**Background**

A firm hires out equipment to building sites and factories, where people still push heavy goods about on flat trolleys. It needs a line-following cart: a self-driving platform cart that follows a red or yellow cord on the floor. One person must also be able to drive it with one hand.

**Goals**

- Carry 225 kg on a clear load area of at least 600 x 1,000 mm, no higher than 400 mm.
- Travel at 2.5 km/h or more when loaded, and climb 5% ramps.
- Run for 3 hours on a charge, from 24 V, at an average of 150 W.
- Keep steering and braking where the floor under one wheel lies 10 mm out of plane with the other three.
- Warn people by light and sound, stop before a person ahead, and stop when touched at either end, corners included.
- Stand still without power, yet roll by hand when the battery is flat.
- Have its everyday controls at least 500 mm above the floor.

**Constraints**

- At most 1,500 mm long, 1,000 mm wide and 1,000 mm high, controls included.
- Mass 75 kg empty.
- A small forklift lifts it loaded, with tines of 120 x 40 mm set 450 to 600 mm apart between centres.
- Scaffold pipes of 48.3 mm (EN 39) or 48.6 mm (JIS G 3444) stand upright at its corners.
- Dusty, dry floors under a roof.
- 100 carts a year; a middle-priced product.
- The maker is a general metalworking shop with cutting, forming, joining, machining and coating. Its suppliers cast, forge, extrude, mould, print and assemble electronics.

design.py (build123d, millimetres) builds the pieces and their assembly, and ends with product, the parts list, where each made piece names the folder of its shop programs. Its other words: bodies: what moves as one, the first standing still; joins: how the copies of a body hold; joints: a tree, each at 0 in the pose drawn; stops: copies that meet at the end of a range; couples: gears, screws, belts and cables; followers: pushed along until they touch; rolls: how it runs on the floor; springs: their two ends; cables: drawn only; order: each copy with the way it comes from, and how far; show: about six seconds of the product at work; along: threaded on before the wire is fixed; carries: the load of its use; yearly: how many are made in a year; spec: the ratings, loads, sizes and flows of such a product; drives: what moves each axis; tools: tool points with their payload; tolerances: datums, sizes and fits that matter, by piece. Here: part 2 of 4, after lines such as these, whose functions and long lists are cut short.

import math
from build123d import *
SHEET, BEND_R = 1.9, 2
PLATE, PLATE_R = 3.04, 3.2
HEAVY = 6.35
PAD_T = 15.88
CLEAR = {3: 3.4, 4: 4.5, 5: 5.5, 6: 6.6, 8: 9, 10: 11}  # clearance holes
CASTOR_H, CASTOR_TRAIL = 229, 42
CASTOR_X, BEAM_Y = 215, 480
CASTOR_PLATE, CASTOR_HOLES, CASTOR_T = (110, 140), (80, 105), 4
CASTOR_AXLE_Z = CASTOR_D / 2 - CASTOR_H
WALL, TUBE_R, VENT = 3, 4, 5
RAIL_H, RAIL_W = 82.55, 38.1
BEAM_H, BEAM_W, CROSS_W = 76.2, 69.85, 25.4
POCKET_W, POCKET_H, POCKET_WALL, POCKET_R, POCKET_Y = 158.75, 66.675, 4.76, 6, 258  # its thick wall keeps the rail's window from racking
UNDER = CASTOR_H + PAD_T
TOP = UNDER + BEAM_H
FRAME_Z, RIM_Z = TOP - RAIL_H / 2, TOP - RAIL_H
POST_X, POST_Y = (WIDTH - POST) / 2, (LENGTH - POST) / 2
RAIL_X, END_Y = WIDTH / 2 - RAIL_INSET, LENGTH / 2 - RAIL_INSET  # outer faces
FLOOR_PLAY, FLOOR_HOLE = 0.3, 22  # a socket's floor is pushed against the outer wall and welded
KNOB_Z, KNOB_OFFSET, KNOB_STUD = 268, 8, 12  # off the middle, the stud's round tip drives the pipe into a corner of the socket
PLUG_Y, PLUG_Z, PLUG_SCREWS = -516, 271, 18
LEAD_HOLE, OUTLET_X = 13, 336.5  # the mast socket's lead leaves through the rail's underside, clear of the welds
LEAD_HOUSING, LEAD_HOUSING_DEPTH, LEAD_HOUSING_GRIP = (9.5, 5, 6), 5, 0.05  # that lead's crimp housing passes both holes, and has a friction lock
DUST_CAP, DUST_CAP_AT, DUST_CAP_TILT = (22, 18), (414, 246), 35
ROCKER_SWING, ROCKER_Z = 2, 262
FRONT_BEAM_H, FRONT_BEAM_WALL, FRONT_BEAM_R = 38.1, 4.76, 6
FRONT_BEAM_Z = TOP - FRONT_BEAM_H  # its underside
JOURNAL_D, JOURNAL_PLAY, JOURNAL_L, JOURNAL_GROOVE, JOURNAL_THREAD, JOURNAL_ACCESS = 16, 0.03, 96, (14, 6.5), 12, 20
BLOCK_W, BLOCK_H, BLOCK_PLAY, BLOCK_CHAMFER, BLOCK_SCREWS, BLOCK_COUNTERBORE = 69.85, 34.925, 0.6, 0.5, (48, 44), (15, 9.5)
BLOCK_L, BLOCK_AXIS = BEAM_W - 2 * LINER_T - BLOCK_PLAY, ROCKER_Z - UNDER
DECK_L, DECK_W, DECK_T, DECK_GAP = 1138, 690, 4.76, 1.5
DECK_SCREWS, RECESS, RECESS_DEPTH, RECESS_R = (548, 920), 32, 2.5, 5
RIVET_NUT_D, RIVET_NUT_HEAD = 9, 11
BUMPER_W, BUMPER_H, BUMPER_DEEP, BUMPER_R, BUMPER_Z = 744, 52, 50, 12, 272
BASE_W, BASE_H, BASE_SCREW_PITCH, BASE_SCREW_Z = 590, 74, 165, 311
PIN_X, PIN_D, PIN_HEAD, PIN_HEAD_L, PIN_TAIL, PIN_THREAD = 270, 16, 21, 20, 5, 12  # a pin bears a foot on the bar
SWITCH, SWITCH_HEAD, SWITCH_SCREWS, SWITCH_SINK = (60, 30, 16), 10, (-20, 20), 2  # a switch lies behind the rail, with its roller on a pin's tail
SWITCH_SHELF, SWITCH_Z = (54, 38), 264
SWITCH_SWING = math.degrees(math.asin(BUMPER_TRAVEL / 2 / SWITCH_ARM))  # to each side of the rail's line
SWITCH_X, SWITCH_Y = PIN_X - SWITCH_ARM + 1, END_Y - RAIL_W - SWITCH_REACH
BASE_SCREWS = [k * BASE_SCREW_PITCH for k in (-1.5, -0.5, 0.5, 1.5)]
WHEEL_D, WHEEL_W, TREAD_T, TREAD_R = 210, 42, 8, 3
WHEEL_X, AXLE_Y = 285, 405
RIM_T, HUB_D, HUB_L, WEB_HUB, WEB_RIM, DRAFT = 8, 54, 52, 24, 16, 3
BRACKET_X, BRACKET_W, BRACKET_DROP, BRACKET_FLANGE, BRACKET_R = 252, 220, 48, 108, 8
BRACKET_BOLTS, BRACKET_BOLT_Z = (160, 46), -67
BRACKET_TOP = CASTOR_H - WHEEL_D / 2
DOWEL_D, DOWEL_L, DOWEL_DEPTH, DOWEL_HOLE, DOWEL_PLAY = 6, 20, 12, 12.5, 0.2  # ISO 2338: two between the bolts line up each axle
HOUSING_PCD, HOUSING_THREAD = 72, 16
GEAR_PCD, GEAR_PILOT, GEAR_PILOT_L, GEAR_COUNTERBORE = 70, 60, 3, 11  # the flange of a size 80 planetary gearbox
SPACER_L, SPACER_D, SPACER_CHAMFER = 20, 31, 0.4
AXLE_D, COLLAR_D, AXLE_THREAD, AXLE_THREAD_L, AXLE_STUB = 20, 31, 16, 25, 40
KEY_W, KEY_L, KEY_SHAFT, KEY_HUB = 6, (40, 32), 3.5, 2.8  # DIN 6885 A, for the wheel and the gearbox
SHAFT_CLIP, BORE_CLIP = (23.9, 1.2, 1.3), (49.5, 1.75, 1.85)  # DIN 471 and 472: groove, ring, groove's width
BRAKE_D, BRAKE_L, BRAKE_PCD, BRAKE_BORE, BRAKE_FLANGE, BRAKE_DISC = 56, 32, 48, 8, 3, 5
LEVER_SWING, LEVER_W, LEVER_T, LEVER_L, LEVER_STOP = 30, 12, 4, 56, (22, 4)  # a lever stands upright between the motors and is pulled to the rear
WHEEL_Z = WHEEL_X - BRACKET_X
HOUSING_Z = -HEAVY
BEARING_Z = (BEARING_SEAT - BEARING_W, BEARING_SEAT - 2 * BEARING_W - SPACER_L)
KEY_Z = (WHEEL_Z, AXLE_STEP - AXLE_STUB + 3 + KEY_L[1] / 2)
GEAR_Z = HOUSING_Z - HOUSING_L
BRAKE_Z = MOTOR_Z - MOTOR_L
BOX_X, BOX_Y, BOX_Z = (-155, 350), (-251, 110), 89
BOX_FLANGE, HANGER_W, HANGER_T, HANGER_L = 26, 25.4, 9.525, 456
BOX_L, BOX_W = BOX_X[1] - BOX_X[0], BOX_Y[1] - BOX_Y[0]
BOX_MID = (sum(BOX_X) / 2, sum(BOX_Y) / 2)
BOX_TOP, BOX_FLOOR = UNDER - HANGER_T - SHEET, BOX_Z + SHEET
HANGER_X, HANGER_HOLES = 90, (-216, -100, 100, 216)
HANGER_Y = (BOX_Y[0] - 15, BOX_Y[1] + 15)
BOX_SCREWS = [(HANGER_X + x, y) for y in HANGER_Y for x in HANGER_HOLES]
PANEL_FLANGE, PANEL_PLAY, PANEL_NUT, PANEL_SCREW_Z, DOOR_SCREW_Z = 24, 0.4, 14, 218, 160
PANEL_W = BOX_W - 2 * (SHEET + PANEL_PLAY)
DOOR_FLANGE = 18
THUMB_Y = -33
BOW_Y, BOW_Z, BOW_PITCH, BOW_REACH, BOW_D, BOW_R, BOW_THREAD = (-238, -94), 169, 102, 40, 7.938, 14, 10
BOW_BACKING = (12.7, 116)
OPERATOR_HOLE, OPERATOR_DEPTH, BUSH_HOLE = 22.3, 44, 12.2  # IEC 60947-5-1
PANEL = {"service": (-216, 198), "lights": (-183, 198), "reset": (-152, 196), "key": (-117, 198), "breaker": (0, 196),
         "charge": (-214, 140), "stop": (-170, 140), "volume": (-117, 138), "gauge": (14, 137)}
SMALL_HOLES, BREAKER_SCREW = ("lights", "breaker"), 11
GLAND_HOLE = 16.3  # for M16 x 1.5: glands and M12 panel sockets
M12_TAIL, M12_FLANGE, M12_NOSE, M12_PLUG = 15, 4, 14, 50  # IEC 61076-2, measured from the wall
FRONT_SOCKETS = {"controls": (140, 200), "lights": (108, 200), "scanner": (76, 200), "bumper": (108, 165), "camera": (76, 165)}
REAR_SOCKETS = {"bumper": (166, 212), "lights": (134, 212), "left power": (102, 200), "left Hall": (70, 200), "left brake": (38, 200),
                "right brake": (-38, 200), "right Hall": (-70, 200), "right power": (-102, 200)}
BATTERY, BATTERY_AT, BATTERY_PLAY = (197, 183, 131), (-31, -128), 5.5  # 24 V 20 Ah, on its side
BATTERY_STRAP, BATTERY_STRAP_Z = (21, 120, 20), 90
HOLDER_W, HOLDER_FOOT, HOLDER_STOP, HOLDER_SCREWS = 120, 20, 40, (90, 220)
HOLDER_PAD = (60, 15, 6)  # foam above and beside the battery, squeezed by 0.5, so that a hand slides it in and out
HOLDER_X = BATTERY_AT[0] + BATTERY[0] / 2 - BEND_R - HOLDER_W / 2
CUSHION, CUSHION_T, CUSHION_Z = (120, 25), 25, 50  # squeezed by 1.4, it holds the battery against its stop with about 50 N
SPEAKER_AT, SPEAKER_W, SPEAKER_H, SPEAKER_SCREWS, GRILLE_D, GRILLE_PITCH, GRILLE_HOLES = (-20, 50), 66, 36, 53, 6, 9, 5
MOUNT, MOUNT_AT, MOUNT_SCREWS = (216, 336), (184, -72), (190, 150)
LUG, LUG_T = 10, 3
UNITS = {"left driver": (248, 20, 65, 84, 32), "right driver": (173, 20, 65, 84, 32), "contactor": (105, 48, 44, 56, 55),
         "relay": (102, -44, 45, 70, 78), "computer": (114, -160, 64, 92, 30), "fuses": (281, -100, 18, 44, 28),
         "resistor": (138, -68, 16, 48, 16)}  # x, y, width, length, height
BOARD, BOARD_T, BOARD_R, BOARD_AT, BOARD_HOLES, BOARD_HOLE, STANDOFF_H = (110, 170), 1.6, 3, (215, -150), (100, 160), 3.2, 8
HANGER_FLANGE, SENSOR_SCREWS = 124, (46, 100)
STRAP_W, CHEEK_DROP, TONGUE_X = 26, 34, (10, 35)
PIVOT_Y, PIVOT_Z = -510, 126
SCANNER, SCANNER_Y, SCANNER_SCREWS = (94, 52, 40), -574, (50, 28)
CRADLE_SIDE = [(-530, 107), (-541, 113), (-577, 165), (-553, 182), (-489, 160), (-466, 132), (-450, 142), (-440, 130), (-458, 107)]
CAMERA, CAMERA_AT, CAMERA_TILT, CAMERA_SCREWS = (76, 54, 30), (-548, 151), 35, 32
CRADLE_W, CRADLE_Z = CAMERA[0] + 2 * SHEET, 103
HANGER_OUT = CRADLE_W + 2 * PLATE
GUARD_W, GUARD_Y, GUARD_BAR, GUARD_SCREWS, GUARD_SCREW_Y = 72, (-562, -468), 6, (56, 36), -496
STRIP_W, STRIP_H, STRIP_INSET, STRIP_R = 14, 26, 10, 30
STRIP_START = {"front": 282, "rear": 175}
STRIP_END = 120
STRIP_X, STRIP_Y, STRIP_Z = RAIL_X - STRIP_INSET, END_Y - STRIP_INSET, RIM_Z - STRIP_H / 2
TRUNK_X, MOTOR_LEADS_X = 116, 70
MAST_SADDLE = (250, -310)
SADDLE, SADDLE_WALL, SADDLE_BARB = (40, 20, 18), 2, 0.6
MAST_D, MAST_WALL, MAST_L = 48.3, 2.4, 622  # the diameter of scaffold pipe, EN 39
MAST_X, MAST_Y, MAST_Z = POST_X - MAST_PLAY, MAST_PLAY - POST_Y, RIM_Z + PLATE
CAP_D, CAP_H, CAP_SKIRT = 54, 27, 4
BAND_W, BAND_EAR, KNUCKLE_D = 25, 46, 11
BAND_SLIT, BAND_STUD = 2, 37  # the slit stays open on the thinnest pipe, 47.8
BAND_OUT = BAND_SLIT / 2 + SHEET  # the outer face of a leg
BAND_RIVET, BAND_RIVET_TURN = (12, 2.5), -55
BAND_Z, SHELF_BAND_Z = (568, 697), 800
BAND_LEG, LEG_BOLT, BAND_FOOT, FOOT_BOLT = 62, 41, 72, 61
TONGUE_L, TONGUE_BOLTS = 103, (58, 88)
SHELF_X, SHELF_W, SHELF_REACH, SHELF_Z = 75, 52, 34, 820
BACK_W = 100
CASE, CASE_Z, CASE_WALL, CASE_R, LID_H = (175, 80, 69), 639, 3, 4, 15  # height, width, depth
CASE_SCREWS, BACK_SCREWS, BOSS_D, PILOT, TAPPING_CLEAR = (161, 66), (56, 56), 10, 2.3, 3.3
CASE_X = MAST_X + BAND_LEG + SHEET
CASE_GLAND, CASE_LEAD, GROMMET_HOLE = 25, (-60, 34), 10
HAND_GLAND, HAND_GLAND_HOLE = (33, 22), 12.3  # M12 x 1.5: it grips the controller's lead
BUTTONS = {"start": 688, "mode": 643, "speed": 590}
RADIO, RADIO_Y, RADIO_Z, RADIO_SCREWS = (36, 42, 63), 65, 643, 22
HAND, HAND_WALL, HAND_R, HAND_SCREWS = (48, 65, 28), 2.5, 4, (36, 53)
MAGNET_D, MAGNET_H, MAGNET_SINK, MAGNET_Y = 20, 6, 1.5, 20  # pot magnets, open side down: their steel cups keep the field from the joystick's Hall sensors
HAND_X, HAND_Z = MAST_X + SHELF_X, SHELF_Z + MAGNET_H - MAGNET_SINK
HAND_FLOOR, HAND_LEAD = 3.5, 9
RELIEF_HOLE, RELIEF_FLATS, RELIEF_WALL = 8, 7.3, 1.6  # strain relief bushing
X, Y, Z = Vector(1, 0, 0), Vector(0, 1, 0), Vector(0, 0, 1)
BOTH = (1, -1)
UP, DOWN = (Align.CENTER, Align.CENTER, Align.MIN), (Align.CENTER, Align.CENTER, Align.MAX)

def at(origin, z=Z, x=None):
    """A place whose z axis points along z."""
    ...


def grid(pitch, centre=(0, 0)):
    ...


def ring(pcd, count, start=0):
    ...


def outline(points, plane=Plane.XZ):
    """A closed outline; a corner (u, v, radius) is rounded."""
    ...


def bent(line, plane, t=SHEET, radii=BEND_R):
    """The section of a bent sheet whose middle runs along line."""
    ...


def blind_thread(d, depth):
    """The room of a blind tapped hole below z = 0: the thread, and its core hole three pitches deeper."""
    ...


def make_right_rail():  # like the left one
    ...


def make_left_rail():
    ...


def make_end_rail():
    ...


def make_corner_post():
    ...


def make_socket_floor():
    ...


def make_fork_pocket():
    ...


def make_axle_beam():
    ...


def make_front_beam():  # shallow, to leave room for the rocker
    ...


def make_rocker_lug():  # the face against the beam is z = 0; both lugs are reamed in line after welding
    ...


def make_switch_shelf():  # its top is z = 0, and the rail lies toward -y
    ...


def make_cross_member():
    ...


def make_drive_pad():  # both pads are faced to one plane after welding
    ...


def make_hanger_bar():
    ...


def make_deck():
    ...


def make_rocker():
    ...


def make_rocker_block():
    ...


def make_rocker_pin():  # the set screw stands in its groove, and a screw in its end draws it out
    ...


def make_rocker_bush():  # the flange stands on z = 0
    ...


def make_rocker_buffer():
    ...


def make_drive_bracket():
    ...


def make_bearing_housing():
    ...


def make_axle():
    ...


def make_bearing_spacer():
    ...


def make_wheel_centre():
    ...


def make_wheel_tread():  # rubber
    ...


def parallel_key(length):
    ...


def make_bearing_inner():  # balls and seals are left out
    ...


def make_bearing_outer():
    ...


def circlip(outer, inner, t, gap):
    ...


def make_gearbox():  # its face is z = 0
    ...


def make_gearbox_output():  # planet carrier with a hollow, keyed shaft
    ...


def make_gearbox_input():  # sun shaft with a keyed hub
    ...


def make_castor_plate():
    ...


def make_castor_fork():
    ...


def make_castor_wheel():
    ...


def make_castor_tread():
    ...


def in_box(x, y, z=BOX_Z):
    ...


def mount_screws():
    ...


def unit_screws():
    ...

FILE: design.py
def make_control_box():
    wall, floor, top = (BOX_W - SHEET) / 2, SHEET / 2, BOX_TOP - BOX_Z - SHEET / 2
    edge = BOX_W / 2 + BOX_FLANGE
    with BuildPart() as box:
        extrude(bent([(-edge, top), (-wall, top), (-wall, floor), (wall, floor), (wall, top), (edge, top)], Plane.YZ), BOX_L / 2, both=True)
        with Locations(*[in_box(x, y) for x, y in BOX_SCREWS]):
            Hole(7.5 / 2)
        with Locations(*[in_box(x, y) for x, y in [*mount_screws(), *grid(HOLDER_SCREWS, (HOLDER_X, BATTERY_AT[1])), (BOX_X[1] - PANEL_NUT, THUMB_Y)]]):
            Hole(CLEAR[5] / 2)
        with Locations(in_box(*SPEAKER_AT)):
            with GridLocations(SPEAKER_SCREWS, SPEAKER_SCREWS, 2, 2):
                Hole(CLEAR[4] / 2)
            with GridLocations(GRILLE_PITCH, GRILLE_PITCH, GRILLE_HOLES, GRILLE_HOLES):
                Hole(GRILLE_D / 2)
        for y, sockets in zip(BOX_Y, (FRONT_SOCKETS, REAR_SOCKETS)):
            with Locations(*[at(in_box(x, y, z), Y) for x, z in sockets.values()]):
                Hole(GLAND_HOLE / 2, 2 * SHEET)
        with Locations(at(in_box(BOX_X[1] - PANEL_NUT, 0, PANEL_SCREW_Z), Y), at(in_box(BOX_X[0] + PANEL_NUT, 0, DOOR_SCREW_Z), Y)):
            Hole(6 / 2)
    return box.part


def make_box_lid():
    with BuildPart() as lid:
        with BuildSketch():
            RectangleRounded(BOX_L, BOX_W + 2 * BOX_FLANGE, 4)
        extrude(amount=SHEET)
        with Locations(*[in_box(x, y) for x, y in BOX_SCREWS]):
            Hole(7.5 / 2)
    return lid.part


def end_wall(screw_z, flange):
    """A pan that closes an end of the box: its face is z = 0, and y runs up from the box's floor."""
    side, height, relief = (PANEL_W - SHEET) / 2, BOX_TOP - BOX_FLOOR - 2 * PANEL_PLAY, 2 * SHEET + BEND_R
    face, low, high = -SHEET / 2, SHEET / 2, height - SHEET / 2
    with BuildPart() as wall:
        extrude(bent([(-side, -PANEL_FLANGE), (-side, face), (side, face), (side, -PANEL_FLANGE)], Plane.XZ.offset(-relief)), height - 2 * relief, dir=Y)
        extrude(bent([(low, -flange), (low, face), (high, face), (high, -flange)], Plane.YZ), PANEL_W / 2 - relief, both=True)
        with Locations(at((0, screw_z - BOX_FLOOR, -PANEL_NUT), X)):
            Hole(6.4 / 2)  # clinch nuts M5
    return wall.part


def make_control_panel():
    with BuildPart() as panel:
        add(end_wall(PANEL_SCREW_Z, PANEL_FLANGE))
        for name, (y, z) in PANEL.items():
            with Locations((y - BOX_MID[1], z - BOX_FLOOR)):
                Hole((BUSH_HOLE if name in SMALL_HOLES else OPERATOR_HOLE) / 2)
        with Locations((PANEL["breaker"][0] - BOX_MID[1], PANEL["breaker"][1] + BREAKER_SCREW - BOX_FLOOR)):
            Hole(CLEAR[3] / 2)
        with Locations(*[(y - BOX_MID[1], BOW_Z - BOX_FLOOR + s * BOW_PITCH / 2) for y in BOW_Y for s in BOTH]):
            Hole(CLEAR[5] / 2)
        with Locations(at((THUMB_Y - BOX_MID[1], 0, -PANEL_NUT), Y)):
            Hole(6.4 / 2, 2 * SHEET)
    return panel.part


def make_battery_door():
    return end_wall(DOOR_SCREW_Z, DOOR_FLANGE)


def make_door_cushion():
    with BuildPart() as cushion:
        with BuildSketch():
            RectangleRounded(*CUSHION, 5)
        extrude(amount=CUSHION_T)
    return cushion.part


def make_battery_holder():
    side, top = (BATTERY[1] + SHEET) / 2 + BATTERY_PLAY, BATTERY[2] + BATTERY_PLAY + SHEET / 2
    foot, stop = side + HOLDER_FOOT, HOLDER_W / 2 + BEND_R + SHEET / 2
    with BuildPart() as holder:
        extrude(bent([(-foot, SHEET / 2), (-side, SHEET / 2), (-side, top), (side, top), (side, SHEET / 2), (foot, SHEET / 2)], Plane.YZ), HOLDER_W / 2, both=True)
        extrude(bent([(0, top), (stop, top), (stop, top - HOLDER_STOP)], Plane.XZ), HOLDER_W / 2, both=True)
        with GridLocations(*HOLDER_SCREWS, 2, 2):
            Hole(6.4 / 2)  # clinch nuts M5
    return holder.part


def make_holder_pad():
    with BuildPart() as pad:
        Box(*HOLDER_PAD, align=UP)
    return pad.part


def make_board_plate():  # spreads the drivers' heat into the floor
    with BuildPart() as plate:
        with BuildSketch():
            RectangleRounded(*MOUNT, 6)
        extrude(amount=HEAVY)
        for thread, places in ((5, mount_screws()), (4, unit_screws()), (3, grid(BOARD_HOLES, BOARD_AT))):
            with Locations(*[(x - MOUNT_AT[0], y - MOUNT_AT[1]) for x, y in places]):
                Hole(thread / 2)
    return plate.part


def make_controller_board():
    with BuildPart() as board:
        with BuildSketch():
            RectangleRounded(*BOARD, BOARD_R)
        extrude(amount=BOARD_T)
        with GridLocations(*BOARD_HOLES, 2, 2):
            Hole(BOARD_HOLE / 2)
    return board.part


def make_guard_bow():
    with BuildPart() as bow:
        with BuildLine(Plane.YZ) as path:
            FilletPolyline((-BOW_PITCH / 2, 0), (-BOW_PITCH / 2, BOW_REACH), (BOW_PITCH / 2, BOW_REACH), (BOW_PITCH / 2, 0), radius=BOW_R)
        with BuildSketch():
            with Locations((0, -BOW_PITCH / 2)):
                Circle(BOW_D / 2)
        sweep(path=path.line)
        with Locations(*[at((0, s * BOW_PITCH / 2, 0), -Z) for s in BOTH]):
            add(blind_thread(5, BOW_THREAD), mode=Mode.SUBTRACT)
    return bow.part


def make_bow_backing():  # spreads a knock on the bow over the panel
    with BuildPart() as backing:
        with BuildSketch():
            RectangleRounded(*BOW_BACKING, 3)
        extrude(amount=PLATE)
        with GridLocations(0, BOW_PITCH, 1, 2):
            Hole(CLEAR[5] / 2)
    return backing.part


def make_battery():
    with BuildPart() as battery:
        Box(*BATTERY, align=UP)
        fillet(battery.edges(), 4)
        with Locations((-BATTERY[0] / 2 + 35, BATTERY[1] / 2, BATTERY[2] - 30)):  # keyed plug
            Box(36, 28, 16, align=(Align.CENTER, Align.MIN, Align.CENTER))
        reach, span, wide = BATTERY_STRAP
        end, loop = -BATTERY[0] / 2, -BATTERY[0] / 2 - reach + 1
        strap = [(end, -span / 2), (loop, -span / 2), (loop, span / 2), (end, span / 2)]
        extrude(bent(strap, Plane.XY.offset(BATTERY_STRAP_Z), 2, 10), wide / 2, both=True)
    return battery.part


def cased_unit(name, fins=0):
    """A bought unit on two lugs."""
    _, _, width, length, height = UNITS[name]
    with BuildPart() as unit:
        with BuildSketch():
            RectangleRounded(width, length, 2)
        extrude(amount=height)
        Box(width, length + 2 * LUG, LUG_T, align=UP)
        with GridLocations(0, length + LUG, 1, 2):
            Hole(CLEAR[4] / 2)
        if fins:
            with Locations((0, 0, height)):
                with GridLocations(width / (fins + 1), 0, fins, 1):
                    Box(3, length / 3, 6, align=DOWN, mode=Mode.SUBTRACT)
    return unit.part


def make_speaker():  # the cone faces down
    with BuildPart() as speaker:
        with BuildSketch():
            RectangleRounded(SPEAKER_W, SPEAKER_W, 5)
        extrude(amount=8)
        revolve(outline([(0, 8), (30, 8), (22, 22), (22, SPEAKER_H), (0, SPEAKER_H)]), Axis.Z)
        Cone(29, 9, 12, align=UP, mode=Mode.SUBTRACT)
        with GridLocations(SPEAKER_SCREWS, SPEAKER_SCREWS, 2, 2):
            Hole(4 / 2)
    return speaker.part


# ---------------------------------------------------------------- panel devices: the panel's face is z = 0

def bezel(d=29.5, high=11, face=22.5):
    with BuildPart() as barrel:
        Cylinder(d / 2, high, align=UP)
        chamfer(barrel.faces().sort_by(Axis.Z)[-1].edges(), 1.5)
        Cylinder(22 / 2, 14, align=DOWN)
        if face:
            with Locations((0, 0, 1)):
                Cylinder(face / 2, high, align=UP, mode=Mode.SUBTRACT)
    return barrel.part


def contact_block(panel):
    """The ring nut and the contacts behind a panel of that thickness."""
    with BuildPart() as block:
        with Locations((0, 0, -panel)):
            Cylinder(28 / 2, 16 - panel, align=DOWN)
            Cylinder(22 / 2, 15 - panel, align=DOWN, mode=Mode.SUBTRACT)
        with Locations((0, 0, -OPERATOR_DEPTH)):
            Box(20, 30, OPERATOR_DEPTH - 16, align=UP)
    return block.part


def ring_nut(panel, thread=22, flats=26):
    with BuildPart() as nut:
        with BuildSketch(Plane.XY.offset(-panel)):
            RegularPolygon(flats / 2, 6, major_radius=False)
            Circle(thread / 2, mode=Mode.SUBTRACT)
        extrude(amount=-2.8)
    return nut.part


def make_button():
    with BuildPart() as button:
        with Locations((0, 0, 1)):
            Cylinder(22.5 / 2, 14, align=UP)
        fillet(button.faces().sort_by(Axis.Z)[-1].edges(), 1.5)
    return button.part


def make_mushroom():
    with BuildPart() as head:
        revolve(outline([(0, 1), (11.25, 1), (11.25, 20), (17, 22), (18, 38, 4), (0, 40)]), Axis.Z)
    return head.part


def selector(d=29.5, grip=8):
    with BuildPart() as knob:
        add(bezel(d, 9, 0))
        Cylinder(d / 2 - 3, 14, align=UP)
        with BuildSketch():
            SlotOverall(d - 4.5, grip, rotation=90)
        extrude(amount=26)
    return knob.part


def make_mode_switch():
    with BuildPart() as switch:
        with BuildSketch():
            RectangleRounded(57, 57, 5)
        extrude(amount=5)
        with BuildSketch(Plane.XY.offset(5)):  # the position plate lies in a rim
            RectangleRounded(51, 51, 3)
        extrude(amount=-1, mode=Mode.SUBTRACT)
        with BuildSketch(Plane.XY.offset(4)):  # a tick for each position
            with PolarLocations(22.8, 4, 45, 90, endpoint=True):
                Rectangle(4, 1)
        extrude(amount=-0.4, mode=Mode.SUBTRACT)
        add(selector(40, 11))
    return switch.part


def make_key_lock():
    with BuildPart() as lock:
        with Locations((0, 0, 1)):
            Cylinder(19 / 2, 10, align=UP)
        with BuildSketch(Plane.YZ):
            with Locations((0, 19)):
                RectangleRounded(20, 18, 6)
            with Locations((0, 23)):
                Circle(2, mode=Mode.SUBTRACT)
        extrude(amount=1.5, both=True)
    return lock.part


def capped_socket(d):
    with BuildPart() as socket:
        add(bezel(d, 4, 0))
        Cylinder(d / 2 - 1, 17, align=UP)
        chamfer(socket.faces().sort_by(Axis.Z)[-1].edges(), 2)
        with Locations((0, 0, 12)):
            with PolarLocations(d / 2 - 0.5, 10):
                Cylinder(1.5, 12, mode=Mode.SUBTRACT)
        Cylinder(18 / 2, 26, align=DOWN)
    return socket.part


def bush_switch(lever, lever_d):
    """A switch that comes through the panel from behind, on a bush M12."""
    with BuildPart() as switch:
        with Locations((0, 0, -SHEET)):
            Box(17, 29, 30, align=DOWN)
            Cylinder(12 / 2, 9, align=UP)
        Cylinder(lever_d / 2, lever, align=UP)
        fillet(switch.faces().sort_by(Axis.Z)[-1].edges(), 1.5)
    return switch.part


def make_breaker():
    with BuildPart() as breaker:
        add(bush_switch(13, 9))
        with Locations((0, BREAKER_SCREW, -SHEET)):  # a screw keeps it from turning
            Cylinder(3 / 2, 6, align=DOWN, mode=Mode.SUBTRACT)
    return breaker.part


def make_gauge():
    with BuildPart() as gauge:
        with BuildSketch():
            RectangleRounded(58, 30, 2)
        extrude(amount=3)
        with BuildSketch(Plane.XY.offset(3)):  # window
            RectangleRounded(50, 22, 1)
        extrude(amount=-0.8, mode=Mode.SUBTRACT)
        Cylinder(22 / 2, 14, align=DOWN)
        Cylinder(18 / 2, 20, align=DOWN)
    return gauge.part


def gland(thread, flats, cap, length, bore):
    neck = min(thread, 15.2) / 2
    with BuildPart() as body:
        with BuildSketch():
            RegularPolygon(flats / 2, 6, major_radius=False)
        extrude(amount=3.5)
        Cylinder(thread / 2, 8, align=DOWN)
        revolve(outline([(0, 0), (neck, 0), (neck, 5.5), (cap / 2, 5.5), (cap / 2, length - 6), (neck, length), (0, length)]), Axis.Z)
        Hole(bore / 2)
    return body.part


def make_panel_socket():  # M12
    with BuildPart() as socket:
        with BuildSketch():
            RegularPolygon(19 / 2, 6, major_radius=False)
        extrude(amount=M12_FLANGE)
        Cylinder(12 / 2, M12_NOSE, align=UP)
        Cylinder(16 / 2, M12_TAIL, align=DOWN)
    return socket.part


def make_lead_plug():  # M12, with a screw ring
    mouth = M12_FLANGE + 2
    with BuildPart() as plug:
        revolve(outline([(6, mouth), (8, mouth), (8, 20), (7, 21), (7.5, 22), (7.5, 38), (5, M12_PLUG), (0, M12_PLUG), (0, M12_NOSE), (6, M12_NOSE)]), Axis.Z)
    return plug.part


def make_thumb_screw():
    with BuildPart() as screw:
        revolve(outline([(0, -10), (2.5, -10), (2.5, 0), (4.5, 0), (4.5, 3), (3, 4.5), (3, 22), (13, 22, 2), (13, 29, 2), (0, 29)]), Axis.Z)
    return screw.part


# ---------------------------------------------------------------- sensors, drawn on the cart's centre line

def make_left_sensor_hanger():
    side, top = (HANGER_OUT - PLATE) / 2, CASTOR_H - PLATE / 2
    front, back, cheek = -BEAM_Y - HANGER_FLANGE / 2, -BEAM_Y + HANGER_FLANGE / 2, CASTOR_H - CHEEK_DROP
    strap, foot = STRAP_W / 2, PIVOT_Z - STRAP_W / 2
    with BuildPart() as hanger:
        extrude(bent([(TONGUE_X[0], top), (side, top), (side, foot)], Plane.XZ.offset(-front), PLATE, PLATE_R), back - front, dir=Y)
        shape = [(front, CASTOR_H), (front, cheek, 4), (PIVOT_Y - strap, cheek - 12, 6), (PIVOT_Y - strap, foot, 10), (PIVOT_Y + strap, foot, 10),
                 (PIVOT_Y + strap, cheek - 20, 6), (back, cheek + 10, 4), (back, CASTOR_H)]
        extrude(outline(shape, Plane.YZ), HANGER_OUT, both=True, mode=Mode.INTERSECT)
        with BuildSketch(Plane.XY.offset(CASTOR_H)):  # tongue for the scanner
            with Locations((TONGUE_X[0], SCANNER_Y - SCANNER[1] / 2 + 3)):
                RectangleRounded(TONGUE_X[1] - TONGUE_X[0], 2 * SCANNER[1], 4, align=Align.MIN)
        extrude(amount=-PLATE)
        with Locations(*grid(SENSOR_SCREWS, (0, -BEAM_Y))[:2]):
            Hole(CLEAR[6] / 2, CASTOR_H)
        with Locations(*grid(SCANNER_SCREWS, (0, SCANNER_Y))[:2]):
            Hole(CLEAR[4] / 2, CASTOR_H)
        with Locations(at((0, PIVOT_Y, PIVOT_Z), X)):
            Hole(CLEAR[6] / 2)
    return hanger.part


def make_right_sensor_hanger():
    with BuildPart() as hanger:
        add(mirror(make_left_sensor_hanger(), Plane.YZ, mode=Mode.PRIVATE))
    return hanger.part


def camera_place():
    """z is the camera's line of sight."""
    tilt = math.radians(CAMERA_TILT)
    return at((0, *CAMERA_AT), Vector(0, -math.cos(tilt), -math.sin(tilt)))


def camera_screws(side):
    return [(camera_place() * Pos(side * CRADLE_W / 2, s * CAMERA_SCREWS / 2, 0)).position for s in BOTH]


def make_camera_cradle():
    side, floor = (CRADLE_W - SHEET) / 2, CRADLE_Z + SHEET / 2
    first, last = CRADLE_SIDE[0], CRADLE_SIDE[-1]
    with BuildPart() as cradle:
        extrude(bent([(-side, PIVOT_Z + 60), (-side, floor), (side, floor), (side, PIVOT_Z + 60)], Plane.XZ.offset(-CAMERA_AT[0])), 2 * CRADLE_W, both=True)
        shape = [(first[0], CRADLE_Z), first, *[(*p, 5) for p in CRADLE_SIDE[1:-1]], last, (last[0], CRADLE_Z)]
        extrude(outline(shape, Plane.YZ), CRADLE_W, both=True, mode=Mode.INTERSECT)
        with Locations(at((0, PIVOT_Y, PIVOT_Z), X)):
            Hole(CLEAR[6] / 2)
        with Locations(*[at(p, X) for p in camera_screws(0)]):
            Hole(CLEAR[4] / 2)
        with Locations(*[(x, y, CRADLE_Z) for x, y in grid(GUARD_SCREWS, (0, GUARD_SCREW_Y))]):
            Hole(CLEAR[4] / 2, 2 * SHEET)
    return cradle.part


def make_camera_guard():
    out, bar, lug = GUARD_W / 2, GUARD_W / 2 - GUARD_BAR, GUARD_SCREWS[0] / 2 - 7
    step = GUARD_SCREW_Y - GUARD_SCREWS[1] / 2 - 10
    half = [(out, GUARD_Y[0], 10), (out, GUARD_Y[1], 3), (lug, GUARD_Y[1], 3), (lug, step, 3), (bar, step, 3), (bar, GUARD_Y[0] + GUARD_BAR, 4)]
    with BuildPart() as guard:
        extrude(outline([*half, *[(-x, y, r) for x, y, r in half[::-1]]], Plane.XY), DECK_T, dir=-Z)
        with Locations(*grid(GUARD_SCREWS, (0, GUARD_SCREW_Y))):
            Hole(4 / 2)
    return guard.part


def make_camera():
    with BuildPart() as camera:
        Box(*CAMERA)
        fillet(camera.edges().filter_by(Axis.X), 3)
        with Locations((0, 7, CAMERA[2] / 2)):
            Cylinder(14, 6, align=UP)
            with Locations((0, 0, 4)):
                Cylinder(11, 2, align=UP, mode=Mode.SUBTRACT)
        with Locations(*[at((s * CAMERA[0] / 2, k * CAMERA_SCREWS / 2, 0), X * s) for s in BOTH for k in BOTH]):
            Cylinder(4 / 2, 8, align=DOWN, mode=Mode.SUBTRACT)
    return camera.part


def make_camera_lamp():
    with BuildPart() as lamp:
        with BuildSketch(Plane.XY.offset(CAMERA[2] / 2)):
            with Locations((0, -17)):
                SlotOverall(60, 11)
        extrude(amount=4)
    return lamp.part


def make_scanner():  # its top is z = 0
    with BuildPart() as scanner:
        Box(*SCANNER, align=DOWN)
        fillet(scanner.edges().filter_by(Axis.Z), 2)
        with GridLocations(*SCANNER_SCREWS, 2, 2):
            Cylinder(4 / 2, 8, align=DOWN, mode=Mode.SUBTRACT)
    return scanner.part


def make_scanner_window():
    with BuildPart() as window:
        with BuildSketch(Plane.XZ.offset(SCANNER[1] / 2)):
            with Locations((0, 14 - SCANNER[2])):
                RectangleRounded(SCANNER[0] - 6, 23, 2)
        extrude(amount=1)
    return window.part


def light_strip(end):
    """It runs along a side rail, round the corner and in along the end rail."""
    with BuildPart() as strip:
        line = [(STRIP_X, -STRIP_START[end]), (STRIP_X, -STRIP_Y), (STRIP_END, -STRIP_Y)]
        extrude(bent(line, Plane.XY, STRIP_W, STRIP_R - STRIP_W / 2), STRIP_H / 2, both=True)
    return strip.part


def make_cable_saddle():  # its adhesive foot is z = 0; it is open below, and the leads run along y
    wide, low = SADDLE[0] / 2, SADDLE_WALL - SADDLE[2]
    half = [(wide, 0), (wide, low + 3), (wide + SADDLE_BARB, low + 3), (wide, low), (wide - SADDLE_WALL, low), (wide - SADDLE_WALL, -SADDLE_WALL)]
    with BuildPart() as saddle:
        extrude(outline([*half, *[(-x, z) for x, z in half[::-1]]]), SADDLE[1] / 2, both=True)
    return saddle.part


def make_saddle_cover():  # it snaps over the saddle's barbs once the leads are laid
    wide, low = SADDLE[0] / 2, SADDLE_WALL - SADDLE[2]
    half = [(wide + SADDLE_WALL, -SADDLE[2]), (wide + SADDLE_WALL, low + 6), (wide + 1, low + 6), (wide + 0.1, low + 3), (wide + SADDLE_BARB, low + 3), (wide + SADDLE_BARB, low)]
    with BuildPart() as cover:
        extrude(outline([*half, *[(-x, z) for x, z in half[::-1]]]), SADDLE[1] / 2, both=True)
    return cover.part


# ---------------------------------------------------------------- mast

def make_mast():
    with BuildPart() as mast:
        Cylinder(MAST_D / 2, MAST_L, align=UP)
        Hole(MAST_D / 2 - MAST_WALL)
    return mast.part


def make_mast_cap():  # the pipe's end is z = 0
    with BuildPart() as cap:
        with Locations((0, 0, CAP_H - CAP_SKIRT - CAP_D / 2)):
            Sphere(CAP_D / 2, arc_size1=0, align=UP)
        Cylinder(MAST_D / 2 - 0.5, CAP_H, align=DOWN, mode=Mode.SUBTRACT)
        Cylinder(MAST_D / 2 - MAST_WALL + 0.3, 20, align=DOWN)
        with Locations((0, 0, 9)):
            Cylinder(MAST_D / 2 - MAST_WALL - 2, 40, align=DOWN, mode=Mode.SUBTRACT)
    return cap.part


def make_mast_knob():
    with BuildPart() as knob:
        with BuildSketch(Plane.XY.offset(8)) as star:
            Circle(38 / 2)
            with PolarLocations(25, 6):
                Circle(9, mode=Mode.SUBTRACT)
            fillet(star.vertices(), 2.5)
        extrude(amount=13)
        chamfer(knob.faces().sort_by(Axis.Z)[-1].edges(), 1.5)
        Cylinder(18 / 2, 8, align=UP)
        Cylinder(8 / 2, KNOB_STUD - 4, align=DOWN)
        with Locations((0, 0, 4 - KNOB_STUD)):
            Sphere(8 / 2)
    return knob.part


def pipe_band(front, rear, bolts):  # its two halves are drawn as one, closed
    """A hinged band: the knuckle lies toward -x, and a bolt draws its two legs toward each other across the open slit."""
    knuckle = (KNUCKLE_D / 2 - BAND_EAR, 0)
    with BuildPart() as band:
        with BuildSketch() as strap:
            Circle(MAST_D / 2 + SHEET)
            Rectangle(front, BAND_OUT, align=(Align.MIN, Align.MAX))
            Rectangle(rear, BAND_OUT, align=Align.MIN)
            Rectangle(-knuckle[0], 2 * SHEET, align=(Align.MAX, Align.CENTER))
            fillet([v for v in strap.vertices() if abs(v.X) < MAST_D / 2 + SHEET], 2 * BEND_R)
            with Locations(knuckle):
                Circle(KNUCKLE_D / 2)
            Circle(MAST_D / 2, mode=Mode.SUBTRACT)
            Rectangle(front, BAND_SLIT, align=(Align.MIN, Align.CENTER), mode=Mode.SUBTRACT)
        extrude(amount=BAND_W / 2, both=True)
        fillet([edge for edge in band.edges().filter_by(Axis.Y) if edge.center().X > BAND_STUD], 11)
        with Locations(*[(*knuckle, s * BAND_W / 6) for s in BOTH]):
            Box(2 * KNUCKLE_D, 2 * KNUCKLE_D, 0.6, mode=Mode.SUBTRACT)
        with Locations(knuckle):
            Cylinder(KNUCKLE_D / 2 - SHEET, BAND_W + 3)
        with Locations(*[at((x, 0, 0), Y) for x in bolts]):
            Hole(CLEAR[6] / 2)
    return band.part


def make_shelf_band():  # the long leg carries the shelf; a flush stud in it draws the short leg
    way = X.rotate(Axis.Z, BAND_RIVET_TURN)
    with BuildPart() as band:
        add(pipe_band(TONGUE_L, BAND_STUD + 9, TONGUE_BOLTS))
        with Locations(at((BAND_STUD, 0, 0), Y)):
            Cylinder(CLEAR[6] / 2, BAND_OUT, align=UP, mode=Mode.SUBTRACT)
            Hole(6 / 2, BAND_OUT)
        with Locations(at(way * (MAST_D / 2), way, Z)):  # rivet head
            Cylinder(BAND_RIVET[0] / 2, SHEET + BAND_RIVET[1], align=UP)
        fillet(band.faces().filter_by(lambda face: face.geom_type == GeomType.PLANE and face.normal_at().dot(way) > 0.999).edges(), 1.5)
    return band.part


def make_band_foot():  # it lies on the outside of a leg, and is bolted to the back plate once the band is tight
    with BuildPart() as foot:
        line = [(LEG_BOLT - 11, BAND_OUT + SHEET / 2), (BAND_LEG - SHEET / 2, BAND_OUT + SHEET / 2), (BAND_LEG - SHEET / 2, BAND_FOOT)]
        extrude(bent(line, Plane.XY), BAND_W / 2, both=True)
        fillet(foot.edges().filter_by(Axis.Y).group_by(Axis.X)[0] + foot.edges().filter_by(Axis.X).group_by(Axis.Y)[-1], 3)
        with Locations(at((LEG_BOLT, BAND_OUT, 0), Y), at((BAND_LEG, FOOT_BOLT, 0), X)):
            Hole(7.5 / 2, 2 * SHEET)
    return foot.part


def make_shelf_angle():
    top = SHELF_Z - SHELF_BAND_Z - SHEET / 2
    with BuildPart() as angle:
        extrude(bent([(SHEET / 2, -BAND_W / 2), (SHEET / 2, top), (SHELF_REACH, top)], Plane.YZ), SHELF_W / 2, both=True)
        fillet(angle.edges().filter_by(Axis.Z).group_by(Axis.Y)[-1] + angle.edges().filter_by(Axis.Y).group_by(Axis.Z)[0], 3)
        with Locations(*[at((s * (TONGUE_BOLTS[1] - TONGUE_BOLTS[0]) / 2, 0, 0), Y) for s in BOTH]):
            Hole(CLEAR[6] / 2)
    return angle.part


# The button box and its plate: z points away from the mast, y up, x to the rear.

def make_back_plate():
    with BuildPart() as plate:
        with BuildSketch() as flat:
            Rectangle(BACK_W, CASE[0])
            with Locations(*[(0, z - CASE_Z) for z in BAND_Z]):
                Rectangle(2 * BAND_FOOT, BAND_W)
            with Locations((0, RADIO_Z - CASE_Z)):
                Rectangle(RADIO_Y + RADIO[1] / 2, RADIO[0], align=(Align.MIN, Align.CENTER))
            fillet(flat.vertices(), 1.5)
        extrude(amount=-SHEET)
        with Locations(*[(s * FOOT_BOLT, z - CASE_Z) for z in BAND_Z for s in BOTH]):
            Hole(CLEAR[6] / 2)
        with GridLocations(*BACK_SCREWS, 2, 2):
            Hole(TAPPING_CLEAR / 2)
        with Locations(*[(RADIO_Y + s * RADIO_SCREWS / 2, RADIO_Z - CASE_Z) for s in BOTH]):
            Hole(CLEAR[4] / 2)
    return plate.part


def shell(width, length, depth, wall, radius, screws):
    """An open box on z = 0 with a boss in each corner."""
    with BuildPart() as box:
        with BuildSketch():
            RectangleRounded(width, length, radius)
        extrude(amount=depth)
        with BuildSketch(Plane.XY.offset(wall)) as room:
            Rectangle(width - 2 * wall, length - 2 * wall)
            with GridLocations(width, length, 2, 2):
                RectangleRounded(width - screws[0] + BOSS_D, length - screws[1] + BOSS_D, BOSS_D / 2, mode=Mode.SUBTRACT)
        extrude(amount=depth, mode=Mode.SUBTRACT)
    return box.part


def make_button_box():
    depth = CASE[2] - LID_H
    with BuildPart() as box:
        add(shell(CASE[1], CASE[0], depth, CASE_WALL, CASE_R, CASE_SCREWS[::-1]))
        with GridLocations(*BACK_SCREWS, 2, 2):
            Cylinder(BOSS_D / 2, 12, align=UP)
            Cylinder(PILOT / 2, 10, align=UP, mode=Mode.SUBTRACT)
        with Locations(*[(x, y, depth) for x, y in grid(CASE_SCREWS[::-1])]):
            Hole(PILOT / 2, 9)
        with Locations(at((0, -CASE[0] / 2, CASE_GLAND), Y)):
            Hole(GLAND_HOLE / 2, 2 * CASE_WALL)
        with Locations(at((CASE[1] / 2, *CASE_LEAD), X)):
            Hole(GROMMET_HOLE / 2, 2 * CASE_WALL)
        with Locations(at((CASE[1] / 2, *HAND_GLAND), X)):
            Hole(HAND_GLAND_HOLE / 2, 2 * CASE_WALL)
    return box.part


def make_button_box_lid():  # its face is z = 0, its rim rises along z
    with BuildPart() as lid:
        add(shell(CASE[1], CASE[0], LID_H, CASE_WALL, CASE_R, CASE_SCREWS[::-1]))
        chamfer(lid.faces().sort_by(Axis.Z)[0].outer_wire().edges(), 1)
        with Locations(*[at((x, y, 0), -Z) for x, y in grid(CASE_SCREWS[::-1])]):
            CounterBoreHole(TAPPING_CLEAR / 2, 7 / 2, LID_H - 3)
        with Locations(*[(0, z - CASE_Z) for z in BUTTONS.values()]):
            Hole(OPERATOR_HOLE / 2)
    return lid.part


def make_radio():
    with BuildPart() as radio:
        Box(RADIO[1], RADIO[0], RADIO[2], align=UP)
        fillet(radio.edges().filter_by(Axis.Z), 2)
        with GridLocations(RADIO_SCREWS, 0, 2, 1):
            Cylinder(4 / 2, 8, align=UP, mode=Mode.SUBTRACT)
    return radio.part


def make_radio_plug():
    with BuildPart() as plug:
        with Locations((-4, -RADIO[0] / 2 - 6, RADIO[2] - 22)):
            Box(30, 12, 40)
    return plug.part


def make_radio_boot():
    with BuildPart() as boot:
        with Locations((-4, -RADIO[0] / 2 - 12, CASE_LEAD[1])):
            Box(22, 14, 24, align=(Align.CENTER, Align.MAX, Align.CENTER))
        fillet(boot.edges().group_by(Axis.Y)[0], 3)
    return boot.part

def make_hand_case():  # its top is z = 0, its rim rises along z
    depth = HAND[2] - HAND_FLOOR
    with BuildPart() as case:
        add(shell(HAND[0], HAND[1], depth, HAND_WALL, HAND_R, HAND_SCREWS))
        chamfer(case.faces().sort_by(Axis.Z)[0].outer_wire().edges(), 1)
        Hole(OPERATOR_HOLE / 2)
        with Locations(*[(x, y, depth) for x, y in grid(HAND_SCREWS)]):
            Hole(PILOT / 2, 9)
        outlet = Plane(at((0, HAND[1] / 2, HAND[2] - HAND_LEAD - 3), Y))
        with BuildSketch(outlet):  # the flats keep the cord grip from turning
            Circle(RELIEF_HOLE / 2)
            Rectangle(RELIEF_HOLE, RELIEF_FLATS, mode=Mode.INTERSECT)
        extrude(amount=-HAND_WALL, mode=Mode.SUBTRACT)
        with BuildSketch(outlet.offset(-RELIEF_WALL)):
            Circle(12 / 2)
        extrude(amount=-HAND_WALL, mode=Mode.SUBTRACT)
    return case.part


def make_hand_floor():
    with BuildPart() as floor:
        with BuildSketch():
            RectangleRounded(*HAND[:2], HAND_R)
        extrude(amount=HAND_FLOOR)
        with GridLocations(*HAND_SCREWS, 2, 2):
            Hole(TAPPING_CLEAR / 2)
        with GridLocations(0, 2 * MAGNET_Y, 1, 2):
            Hole(MAGNET_D / 2 + 0.15, MAGNET_SINK)
    return floor.part


def make_joystick():
    with BuildPart() as stick:
        revolve(outline([(0, -18), (11, -18), (11, 0), (17, 0), (17, 3), (21, 3), (21, 6), (11, 6), (10, 12), (8, 13), (8.5, 17), (6, 19), (6.5, 24), (4.5, 26), (6, 35, 2), (0, 35)]), Axis.Z)
    return stick.part


def grommet(wall, hole=GROMMET_HOLE, bore=2.2):
    neck = hole / 2
    with BuildPart() as rubber:
        revolve(outline([(bore, 2), (neck + 1, 2), (neck + 2, 0), (neck, 0), (neck, -wall), (neck + 1, -wall), (neck - 0.5, -wall - 2), (bore, -wall - 2)]), Axis.Z)
    return rubber.part


def make_mast_socket():
    with BuildPart() as socket:
        with BuildSketch():
            RectangleRounded(PLUG_SCREWS + 7, PLUG_SCREWS + 7, 3)
        extrude(amount=3)
        Cylinder(18 / 2, 18, align=UP)
        Cylinder(LEAD_HOLE / 2 - 0.2, 8, align=DOWN)
        with Locations((0, 0, LEAD_HOUSING_DEPTH - 8)):
            Box(LEAD_HOUSING[0], LEAD_HOUSING[1] - LEAD_HOUSING_GRIP, LEAD_HOUSING[2], align=DOWN, mode=Mode.SUBTRACT)
        with GridLocations(PLUG_SCREWS, PLUG_SCREWS, 2, 2):
            Hole(CLEAR[3] / 2)
    return socket.part


def make_lead_housing():
    with BuildPart() as housing:
        Box(*LEAD_HOUSING, align=DOWN)
    return housing.part


def make_mast_plug():
    with BuildPart() as plug:
        revolve(outline([(9, 8), (13, 8), (13, 26), (9, 28), (9, 36), (10.5, 37), (10.5, 56), (7, 66), (0, 66), (0, 18), (9, 18)]), Axis.Z)
        with Locations((0, 0, 17)):
            with PolarLocations(13.5, 12):
                Cylinder(1.5, 14, mode=Mode.SUBTRACT)
    return plug.part


def make_dust_cap():  # it hangs on a cord from the plug
    with BuildPart() as cap:
        Cylinder(DUST_CAP[0] / 2, DUST_CAP[1], align=DOWN)
        chamfer(cap.faces().sort_by(Axis.Z)[-1].edges(), 1.5)
        with Locations((0, 0, -3)):
            Cylinder(18 / 2, DUST_CAP[1], align=DOWN, mode=Mode.SUBTRACT)
        Hole(1.5 / 2)
    return cap.part


def make_cord_grip():
    neck, under = RELIEF_HOLE / 2 - 0.1, -RELIEF_WALL - 0.1
    with BuildPart() as grip:
        revolve(outline([(0, 0), (neck, 0), (neck, under), (neck + 0.6, under), (neck - 0.8, -7.2), (0, -7.2)]), Axis.Z)
        Box(2 * RELIEF_HOLE, RELIEF_FLATS - 0.2, 20, mode=Mode.INTERSECT)
        Cylinder(11 / 2, 4.8, align=UP)
        fillet(grip.faces().sort_by(Axis.Z)[-1].edges(), 0.8)
        Hole(4 / 2)
    return grip.part


# ---------------------------------------------------------------- standard parts

def screw(d, length, head):
    """head: "cap" ISO 4762, "button" ISO 7380, "hex" ISO 4017 or "pan" ISO 7045 and tapping screws."""
    wide, high, key = {"cap": {3: (5.5, 3, 2.5), 4: (7, 4, 3), 6: (10, 6, 5), 8: (13, 8, 6)}, "button": {4: (7.6, 2.2, 2.5), 5: (9.5, 2.75, 3), 6: (10.5, 3.3, 4), 8: (14, 4.4, 5)},
                       "hex": {6: (10, 4, 0), 10: (16, 6.4, 0)}, "pan": {2.9: (5.5, 2.4, 0), 3: (5.6, 2.4, 0)}}[head][d]
    crown = {"cap": [(wide / 2, 0.9 * high), (0.45 * wide, high)], "button": [(wide / 2, 0.15 * high), (0.42 * wide, 0.55 * high), (0.22 * wide, high)],
             "hex": [(0.58 * wide, 0), (0.58 * wide, 0.85 * high), (wide / 2, high)], "pan": [(wide / 2, 0.45 * high), (0.3 * wide, high)]}[head]
    with BuildPart() as part:
        revolve(outline([(0, -length), (d / 2 - 0.4, -length), (d / 2, 0.4 - length), (d / 2, 0), *([] if head == "hex" else [(wide / 2, 0)]), *crown, (0, high)]), Axis.Z)
        if head == "hex":
            with BuildSketch(Plane.XY.offset(high)):
                RegularPolygon(wide / 2, 6, major_radius=False)
            extrude(amount=-high - length, mode=Mode.INTERSECT)
        else:
            with BuildSketch(Plane.XY.offset(high)):
                if key:
                    RegularPolygon(key / 2, 6, major_radius=False)
                else:
                    Rectangle(0.5 * wide, 0.7)
                    Rectangle(0.7, 0.5 * wide)
            extrude(amount=-0.55 * high, mode=Mode.SUBTRACT)
    return part.part


def make_set_screw():  # ISO 4026 M6 x 10
    with BuildPart() as part:
        Cylinder(6 / 2, 10, align=DOWN)
        chamfer(part.faces().sort_by(Axis.Z)[0].edges(), 0.6)
        with BuildSketch():
            RegularPolygon(3 / 2, 6, major_radius=False)
        extrude(amount=-3.9, mode=Mode.SUBTRACT)
    return part.part


def lock_nut(d):
    """ISO 7040."""
    flats, metal, high = {6: (10, 5.2, 7), 16: (24, 14.8, 19.6)}[d]
    with BuildPart() as nut:
        with BuildSketch():
            RegularPolygon(flats / 2, 6, major_radius=False)
        extrude(amount=metal)
        with Locations((0, 0, metal)):
            Cone(0.47 * flats, 0.4 * flats, high - metal, align=UP)
        Hole(d / 2)
    return nut.part


def disc(d, high, bore=0):
    with BuildPart() as part:
        Cylinder(d / 2, high, align=UP)
        if bore:
            Hole(bore / 2)
    return part.part


def make_dowel():
    with BuildPart() as dowel:
        Cylinder(DOWEL_D / 2, DOWEL_L, align=UP)
        chamfer(dowel.edges().filter_by(GeomType.CIRCLE), 0.6)
    return dowel.part


def make_clinch_nut():
    with BuildPart() as nut:
        Cylinder(8.7 / 2, 2, align=UP)
        Cylinder(6.4 / 2, 0.9, align=DOWN)
        Hole(5 / 2)
    return nut.part


def make_rivet_nut():  # its head lies flush; the bulge that setting raises behind the wall is left out
    with BuildPart() as nut:
        sink = (RIVET_NUT_HEAD - RIVET_NUT_D) / 2
        revolve(outline([(3.6, 0), (RIVET_NUT_HEAD / 2, 0), (RIVET_NUT_D / 2, -sink), (RIVET_NUT_D / 2, -13), (3, -13), (3, -6), (3.6, -6)]), Axis.Z)
    return nut.part


def make_standoff():
    with BuildPart() as standoff:
        with BuildSketch():
            RegularPolygon(5.5 / 2, 6, major_radius=False)
        extrude(amount=STANDOFF_H)
        Cylinder(3 / 2, 6, align=DOWN)
        with Locations((0, 0, STANDOFF_H)):
            Hole(3 / 2, 6)
    return standoff.part


# ---------------------------------------------------------------- places

FLIP = Rot(180, 0, 0)
ENDS = [Rot(0, 0, turn) for turn in (0, 180)]
CORNERS = [at((i * POST_X, j * POST_Y, FRAME_Z), Z, X * i) for i, j in grid((2, 2))]
FACES = [end * at((0, -END_Y, BUMPER_Z), -Y) for end in ENDS]  # outer faces of the end rails
PINS = [face * Pos(s * PIN_X, 0) for face in FACES for s in BOTH]
SWITCHES = [end * at((s * SWITCH_X, -SWITCH_Y, SWITCH_Z), Z, X * s) for end in ENDS for s in BOTH]
SWITCH_LEVERS = [switch * Rot(0, 0, -s * SWITCH_SWING) for switch, s in zip(SWITCHES, 2 * BOTH)]
ROCKER_AT, ROCKER_AXIS = Pos(0, -BEAM_Y, UNDER), at((0, -BEAM_Y, ROCKER_Z), -Y)
ROCKER_LUGS = [at((0, s * BEAM_W / 2 - BEAM_Y, ROCKER_Z), Y * s, X * -s) for s in BOTH]
DRIVES = [at((s * BRACKET_X, AXLE_Y, WHEEL_D / 2), X * s, Y * s) for s in BOTH]
DRIVE_PADS = [Pos(s * (BRACKET_X + BRACKET_BOLT_Z), AXLE_Y, CASTOR_H) for s in BOTH]
BRAKES = [drive * Pos(0, 0, BRAKE_Z) * Rot(0, 0, 90) * FLIP for drive in DRIVES]
LEVERS = [brake * Pos(0, 0, BRAKE_L) * Rot(0, 0, -s * LEVER_SWING / 2) for brake, s in zip(BRAKES, BOTH)]  # each leans on its front stop, so that a knock from behind can't turn it
CASTORS = [Pos(s * CASTOR_X, -BEAM_Y, CASTOR_H) for s in BOTH]
CASTOR_HUBS = [castor * at((0, -CASTOR_TRAIL, CASTOR_AXLE_Z), X) for castor in CASTORS]
DEVICES = {name: at((BOX_X[1], y, z), X) for name, (y, z) in PANEL.items()}
BOX_SOCKETS = [(name, at((x, y, z), Y * s)) for y, s, sockets in zip(BOX_Y, (-1, 1), (FRONT_SOCKETS, REAR_SOCKETS)) for name, (x, z) in sockets.items()]
CODINGS = {"power": "L-coded, 4 poles, 63 V 16 A", "Hall": "A-coded, 5 poles, 60 V 4 A", "brake": "D-coded, 4 poles, 60 V 4 A", "lights": "T-coded, 4 poles, 63 V 12 A",
           "bumper": "B-coded, 5 poles, 60 V 4 A", "scanner": "A-coded, 8 poles, 30 V 2 A", "camera": "X-coded, 8 poles, 50 V 0.5 A",
           "controls": "A-coded, 12 poles, 30 V 1.5 A"}  # a plug of one kind fits no socket of another
CODED = {kind: [place for name, place in BOX_SOCKETS if name.endswith(kind)] for kind in CODINGS}
M12_SOCKETS = [place for places in CODED.values() for place in places]
WALL_SCREWS = [[at((x, y, z), Y * s) for y, s in zip(BOX_Y, (-1, 1))] for x, z in ((BOX_X[1] - PANEL_NUT, PANEL_SCREW_Z), (BOX_X[0] + PANEL_NUT, DOOR_SCREW_Z))]
THUMB = at((BOX_X[1] - PANEL_NUT, THUMB_Y, BOX_Z), -Z)
HOLDER_BOLTS = [at((x, y, BOX_Z), -Z) for x, y in grid(HOLDER_SCREWS, (HOLDER_X, BATTERY_AT[1]))]
HOLDER_PADS = [at((HOLDER_X, BATTERY_AT[1], BOX_FLOOR + BATTERY[2] + BATTERY_PLAY), -Z),
               *[at((HOLDER_X, BATTERY_AT[1] + s * (BATTERY[1] / 2 + BATTERY_PLAY), BOX_FLOOR + BATTERY[2] / 2), -Y * s) for s in BOTH]]
MAST = Pos(MAST_X, MAST_Y, 0)
BAND_BOLTS = [MAST * at((LEG_BOLT, -BAND_OUT - SHEET, z), -Y) for z in BAND_Z]
SHELF_BOLTS = [MAST * at((x, -BAND_OUT, SHELF_BAND_Z), -Y) for x in TONGUE_BOLTS]
BAND_STUD_AT = MAST * at((BAND_STUD, -BAND_OUT, SHELF_BAND_Z), Y)
FOOT_BOLTS = [at((CASE_X, MAST_Y + s * FOOT_BOLT, z), X) for z in BAND_Z for s in BOTH]
CASE_AT = at((CASE_X, MAST_Y, CASE_Z), X)
BUTTON_AT = {name: at((CASE_X + CASE[2], MAST_Y, z), X) for name, z in BUTTONS.items()}
CASE_GLAND_AT = at((CASE_X + CASE_GLAND, MAST_Y, CASE_Z - CASE[0] / 2), -Z)
HAND_GLAND_AT = CASE_AT * at((CASE[1] / 2, *HAND_GLAND), X)
RADIO_AT = at((CASE_X, MAST_Y + RADIO_Y, RADIO_Z), X)
HAND_AT, STICK_AT = Pos(HAND_X, MAST_Y, HAND_Z), Pos(HAND_X, MAST_Y, HAND_Z + HAND[2])
SOCKET_AT = at((RAIL_X, PLUG_Y, PLUG_Z), X)
DUST_CAP_PLACE = at((DUST_CAP_AT[0], PLUG_Y, DUST_CAP_AT[1]), Z.rotate(Axis.Y, -DUST_CAP_TILT))
SCANNER_AT = Pos(0, SCANNER_Y, CASTOR_H - PLATE)
PIVOTS = [at((s * HANGER_OUT / 2, PIVOT_Y, PIVOT_Z), X * s) for s in BOTH]
SADDLES = [Pos(TRUNK_X, -BEAM_Y, FRONT_BEAM_Z), Pos(*MAST_SADDLE, UNDER) * Rot(0, 0, 90), Pos(TRUNK_X, BEAM_Y, UNDER),
           *[Pos(x, POCKET_Y, UNDER) for x in (TRUNK_X, MOTOR_LEADS_X, -MOTOR_LEADS_X)]]


def each(shape, places, *moves):
    """Copies of shape at each of the places, after each of the moves."""
    return [place * move * shape for place in places for move in moves or [Location()]]


def lift(z):
    return Pos(0, 0, z)


if __name__ == "__main__":
    m10, m6, m5, m4, m3 = screw(10, 20, "hex"), screw(6, 12, "button"), screw(5, 8, "button"), screw(4, 8, "button"), screw(3, 6, "pan")
    m6_long, tapping, nut6, clinch, rivet_nut = screw(6, 16, "button"), screw(2.9, 9.5, "pan"), lock_nut(6), make_clinch_nut(), make_rivet_nut()
    panel_block, case_block, panel_nut, bush_nut = contact_block(SHEET), contact_block(CASE_WALL), ring_nut(SHEET), ring_nut(-2.8, 12, 14)
    behind_wall, m12_socket, m12_plug, m16_nut = lift(-2 * SHEET - PANEL_PLAY) * FLIP, make_panel_socket(), make_lead_plug(), ring_nut(0, 16, 19)
    assembly = Compound(children=[
        Pos(RAIL_X - RAIL_W / 2, 0, FRAME_Z) * make_left_rail(),  # Left rail-1
        Pos(RAIL_W / 2 - RAIL_X, 0, FRAME_Z) * Rot(0, 0, 180) * make_right_rail(),  # Right rail-1
        *each(make_end_rail(), ENDS, Pos(0, RAIL_W / 2 - END_Y, FRAME_Z)),  # End rail
        *each(make_corner_post(), CORNERS),  # Corner post
        *each(make_socket_floor(), CORNERS, Pos(FLOOR_PLAY, 0, -RAIL_H / 2)),  # Socket floor
        *each(make_fork_pocket(), ENDS, Pos(0, -POCKET_Y, UNDER + POCKET_H / 2)),  # Fork pocket
        Pos(0, BEAM_Y, TOP - BEAM_H / 2) * Rot(0, 0, 180) * make_axle_beam(),  # Axle beam-1
        Pos(0, -BEAM_Y, TOP - FRONT_BEAM_H / 2) * make_front_beam(),  # Front beam-1
        *each(make_rocker_lug(), ROCKER_LUGS),  # Rocker lug
        *each(make_switch_shelf(), ENDS, *[Pos(s * (SWITCH_X + SWITCH_SCREWS[0]), -SWITCH_Y, SWITCH_Z) for s in BOTH]),  # Switch shelf
        *each(make_cross_member(), [Pos(0, y, TOP - BEAM_H / 2) for y in (HANGER_Y[1], 0)]),  # Cross member
        *each(make_drive_pad(), DRIVE_PADS),  # Drive pad
        *each(make_dowel(), DRIVE_PADS, *[Pos(0, s * BRACKET_BOLTS[0] / 2, DOWEL_DEPTH - DOWEL_L) for s in BOTH]),  # Drive dowel
        *each(make_hanger_bar(), [Pos(HANGER_X, y, UNDER) for y in HANGER_Y]),  # Hanger bar
        at((OUTLET_X, PLUG_Y, RIM_Z), -Z) * grommet(WALL, LEAD_HOLE, 2.5),  # Frame grommet-1
        *each(rivet_nut, [Pos(x, y, TOP) for x, y in grid(DECK_SCREWS)]),  # Rivet nut
        *each(rivet_nut, FACES, *[Pos(x, BASE_SCREW_Z - BUMPER_Z) for x in BASE_SCREWS]),  # Rivet nut
        lift(TOP) * make_deck(),  # Deck-1
        *each(m6_long, [Pos(x, y, TOP + DECK_T - RECESS_DEPTH) for x, y in grid(DECK_SCREWS)]),  # Deck screw, thread lock

        *each(make_rocker_bush(), ROCKER_LUGS, FLIP),  # Rocker bush
        ROCKER_AT * lift(-PAD_T) * make_rocker(),  # Rocker-1
        *each(make_dowel(), [ROCKER_AT], *[Pos(s * BLOCK_SCREWS[0] / 2, 0, -DOWEL_DEPTH) for s in BOTH]),  # Rocker dowel
        ROCKER_AT * make_rocker_block(),  # Rocker block-1
        *each(screw(8, 40, "cap"), [ROCKER_AT], *[Pos(x, y, BLOCK_H - BLOCK_COUNTERBORE[1]) for x, y in grid(BLOCK_SCREWS)]),  # Block screw, thread lock
        *each(make_rocker_buffer(), [ROCKER_AT], *[Pos(s * CASTOR_X, 0) for s in BOTH]),  # Rocker buffer
        ROCKER_AXIS * make_rocker_pin(),  # Rocker pin-1
        ROCKER_AT * lift(BLOCK_AXIS - JOURNAL_GROOVE[0] / 2 - 10) * FLIP * make_set_screw(),  # Pin set screw, thread lock-1
        *each(make_castor_plate(), CASTORS),  # Castor plate
        *each(make_castor_fork(), CASTORS),  # Castor fork
        *each(make_castor_wheel(), CASTOR_HUBS),  # Castor wheel
        *each(make_castor_tread(), CASTOR_HUBS),  # Castor tread
        *each(m10, CASTORS, *[at((x, y, -CASTOR_T), -Z, Y) for x, y in grid(CASTOR_HOLES)]),  # Castor bolt, thread lock

        *each(make_drive_bracket(), DRIVES),  # Drive bracket
        *each(m10, DRIVES, *[at((x, BRACKET_TOP - HEAVY, z), -Y) for x, z in grid(BRACKET_BOLTS, (0, BRACKET_BOLT_Z))]),  # Bracket bolt, thread lock
        *each(make_bearing_housing(), DRIVES),  # Bearing housing
        *each(screw(8, 20, "button"), DRIVES, *[Pos(*p) for p in ring(HOUSING_PCD, 4, 45)]),  # Housing screw, thread lock
        *each(make_bearing_outer(), DRIVES, *map(lift, BEARING_Z)),  # Axle bearing outer ring
        *each(make_bearing_inner(), DRIVES, *map(lift, BEARING_Z)),  # Axle bearing inner ring
        *each(make_bearing_spacer(), DRIVES, lift(BEARING_Z[0] - SPACER_L)),  # Bearing spacer
        *each(circlip(BORE_CLIP[0], 41, BORE_CLIP[1], 7.3), DRIVES, lift(BEARING_Z[1] - BORE_CLIP[1])),  # Bore circlip
        *each(circlip(30, SHAFT_CLIP[0], SHAFT_CLIP[1], 4.2), DRIVES, lift(BEARING_Z[1] - SHAFT_CLIP[1])),  # Shaft circlip
        *each(make_axle(), DRIVES),  # Axle
        *each(parallel_key(KEY_L[0]), DRIVES, at((0, AXLE_D / 2 - KEY_SHAFT, KEY_Z[0]), Y, Z)),  # Wheel key
        *each(parallel_key(KEY_L[1]), DRIVES, at((0, AXLE_D / 2 - KEY_SHAFT, KEY_Z[1]), Y, Z)),  # Gearbox key
        *each(make_wheel_centre(), DRIVES, lift(WHEEL_Z) * Rot(0, 0, 90)),  # Wheel centre
        *each(make_wheel_tread(), DRIVES, lift(WHEEL_Z)),  # Wheel tread
        *each(disc(30, 3, 17), DRIVES, lift(WHEEL_Z + HUB_L / 2)),  # Wheel washer
        *each(lock_nut(16), DRIVES, lift(WHEEL_Z + HUB_L / 2 + 3)),  # Wheel nut
        *each(make_gearbox(), DRIVES, lift(GEAR_Z)),  # Gearbox
        *each(make_gearbox_output(), DRIVES, lift(GEAR_Z)),  # Gearbox output
        *each(make_gearbox_input(), DRIVES, lift(GEAR_Z)),  # Gearbox input
        *each(screw(6, 50, "cap"), DRIVES, *[Pos(*p, HOUSING_Z - GEAR_COUNTERBORE) for p in ring(GEAR_PCD, 4)]),  # Gearbox screw, thread lock
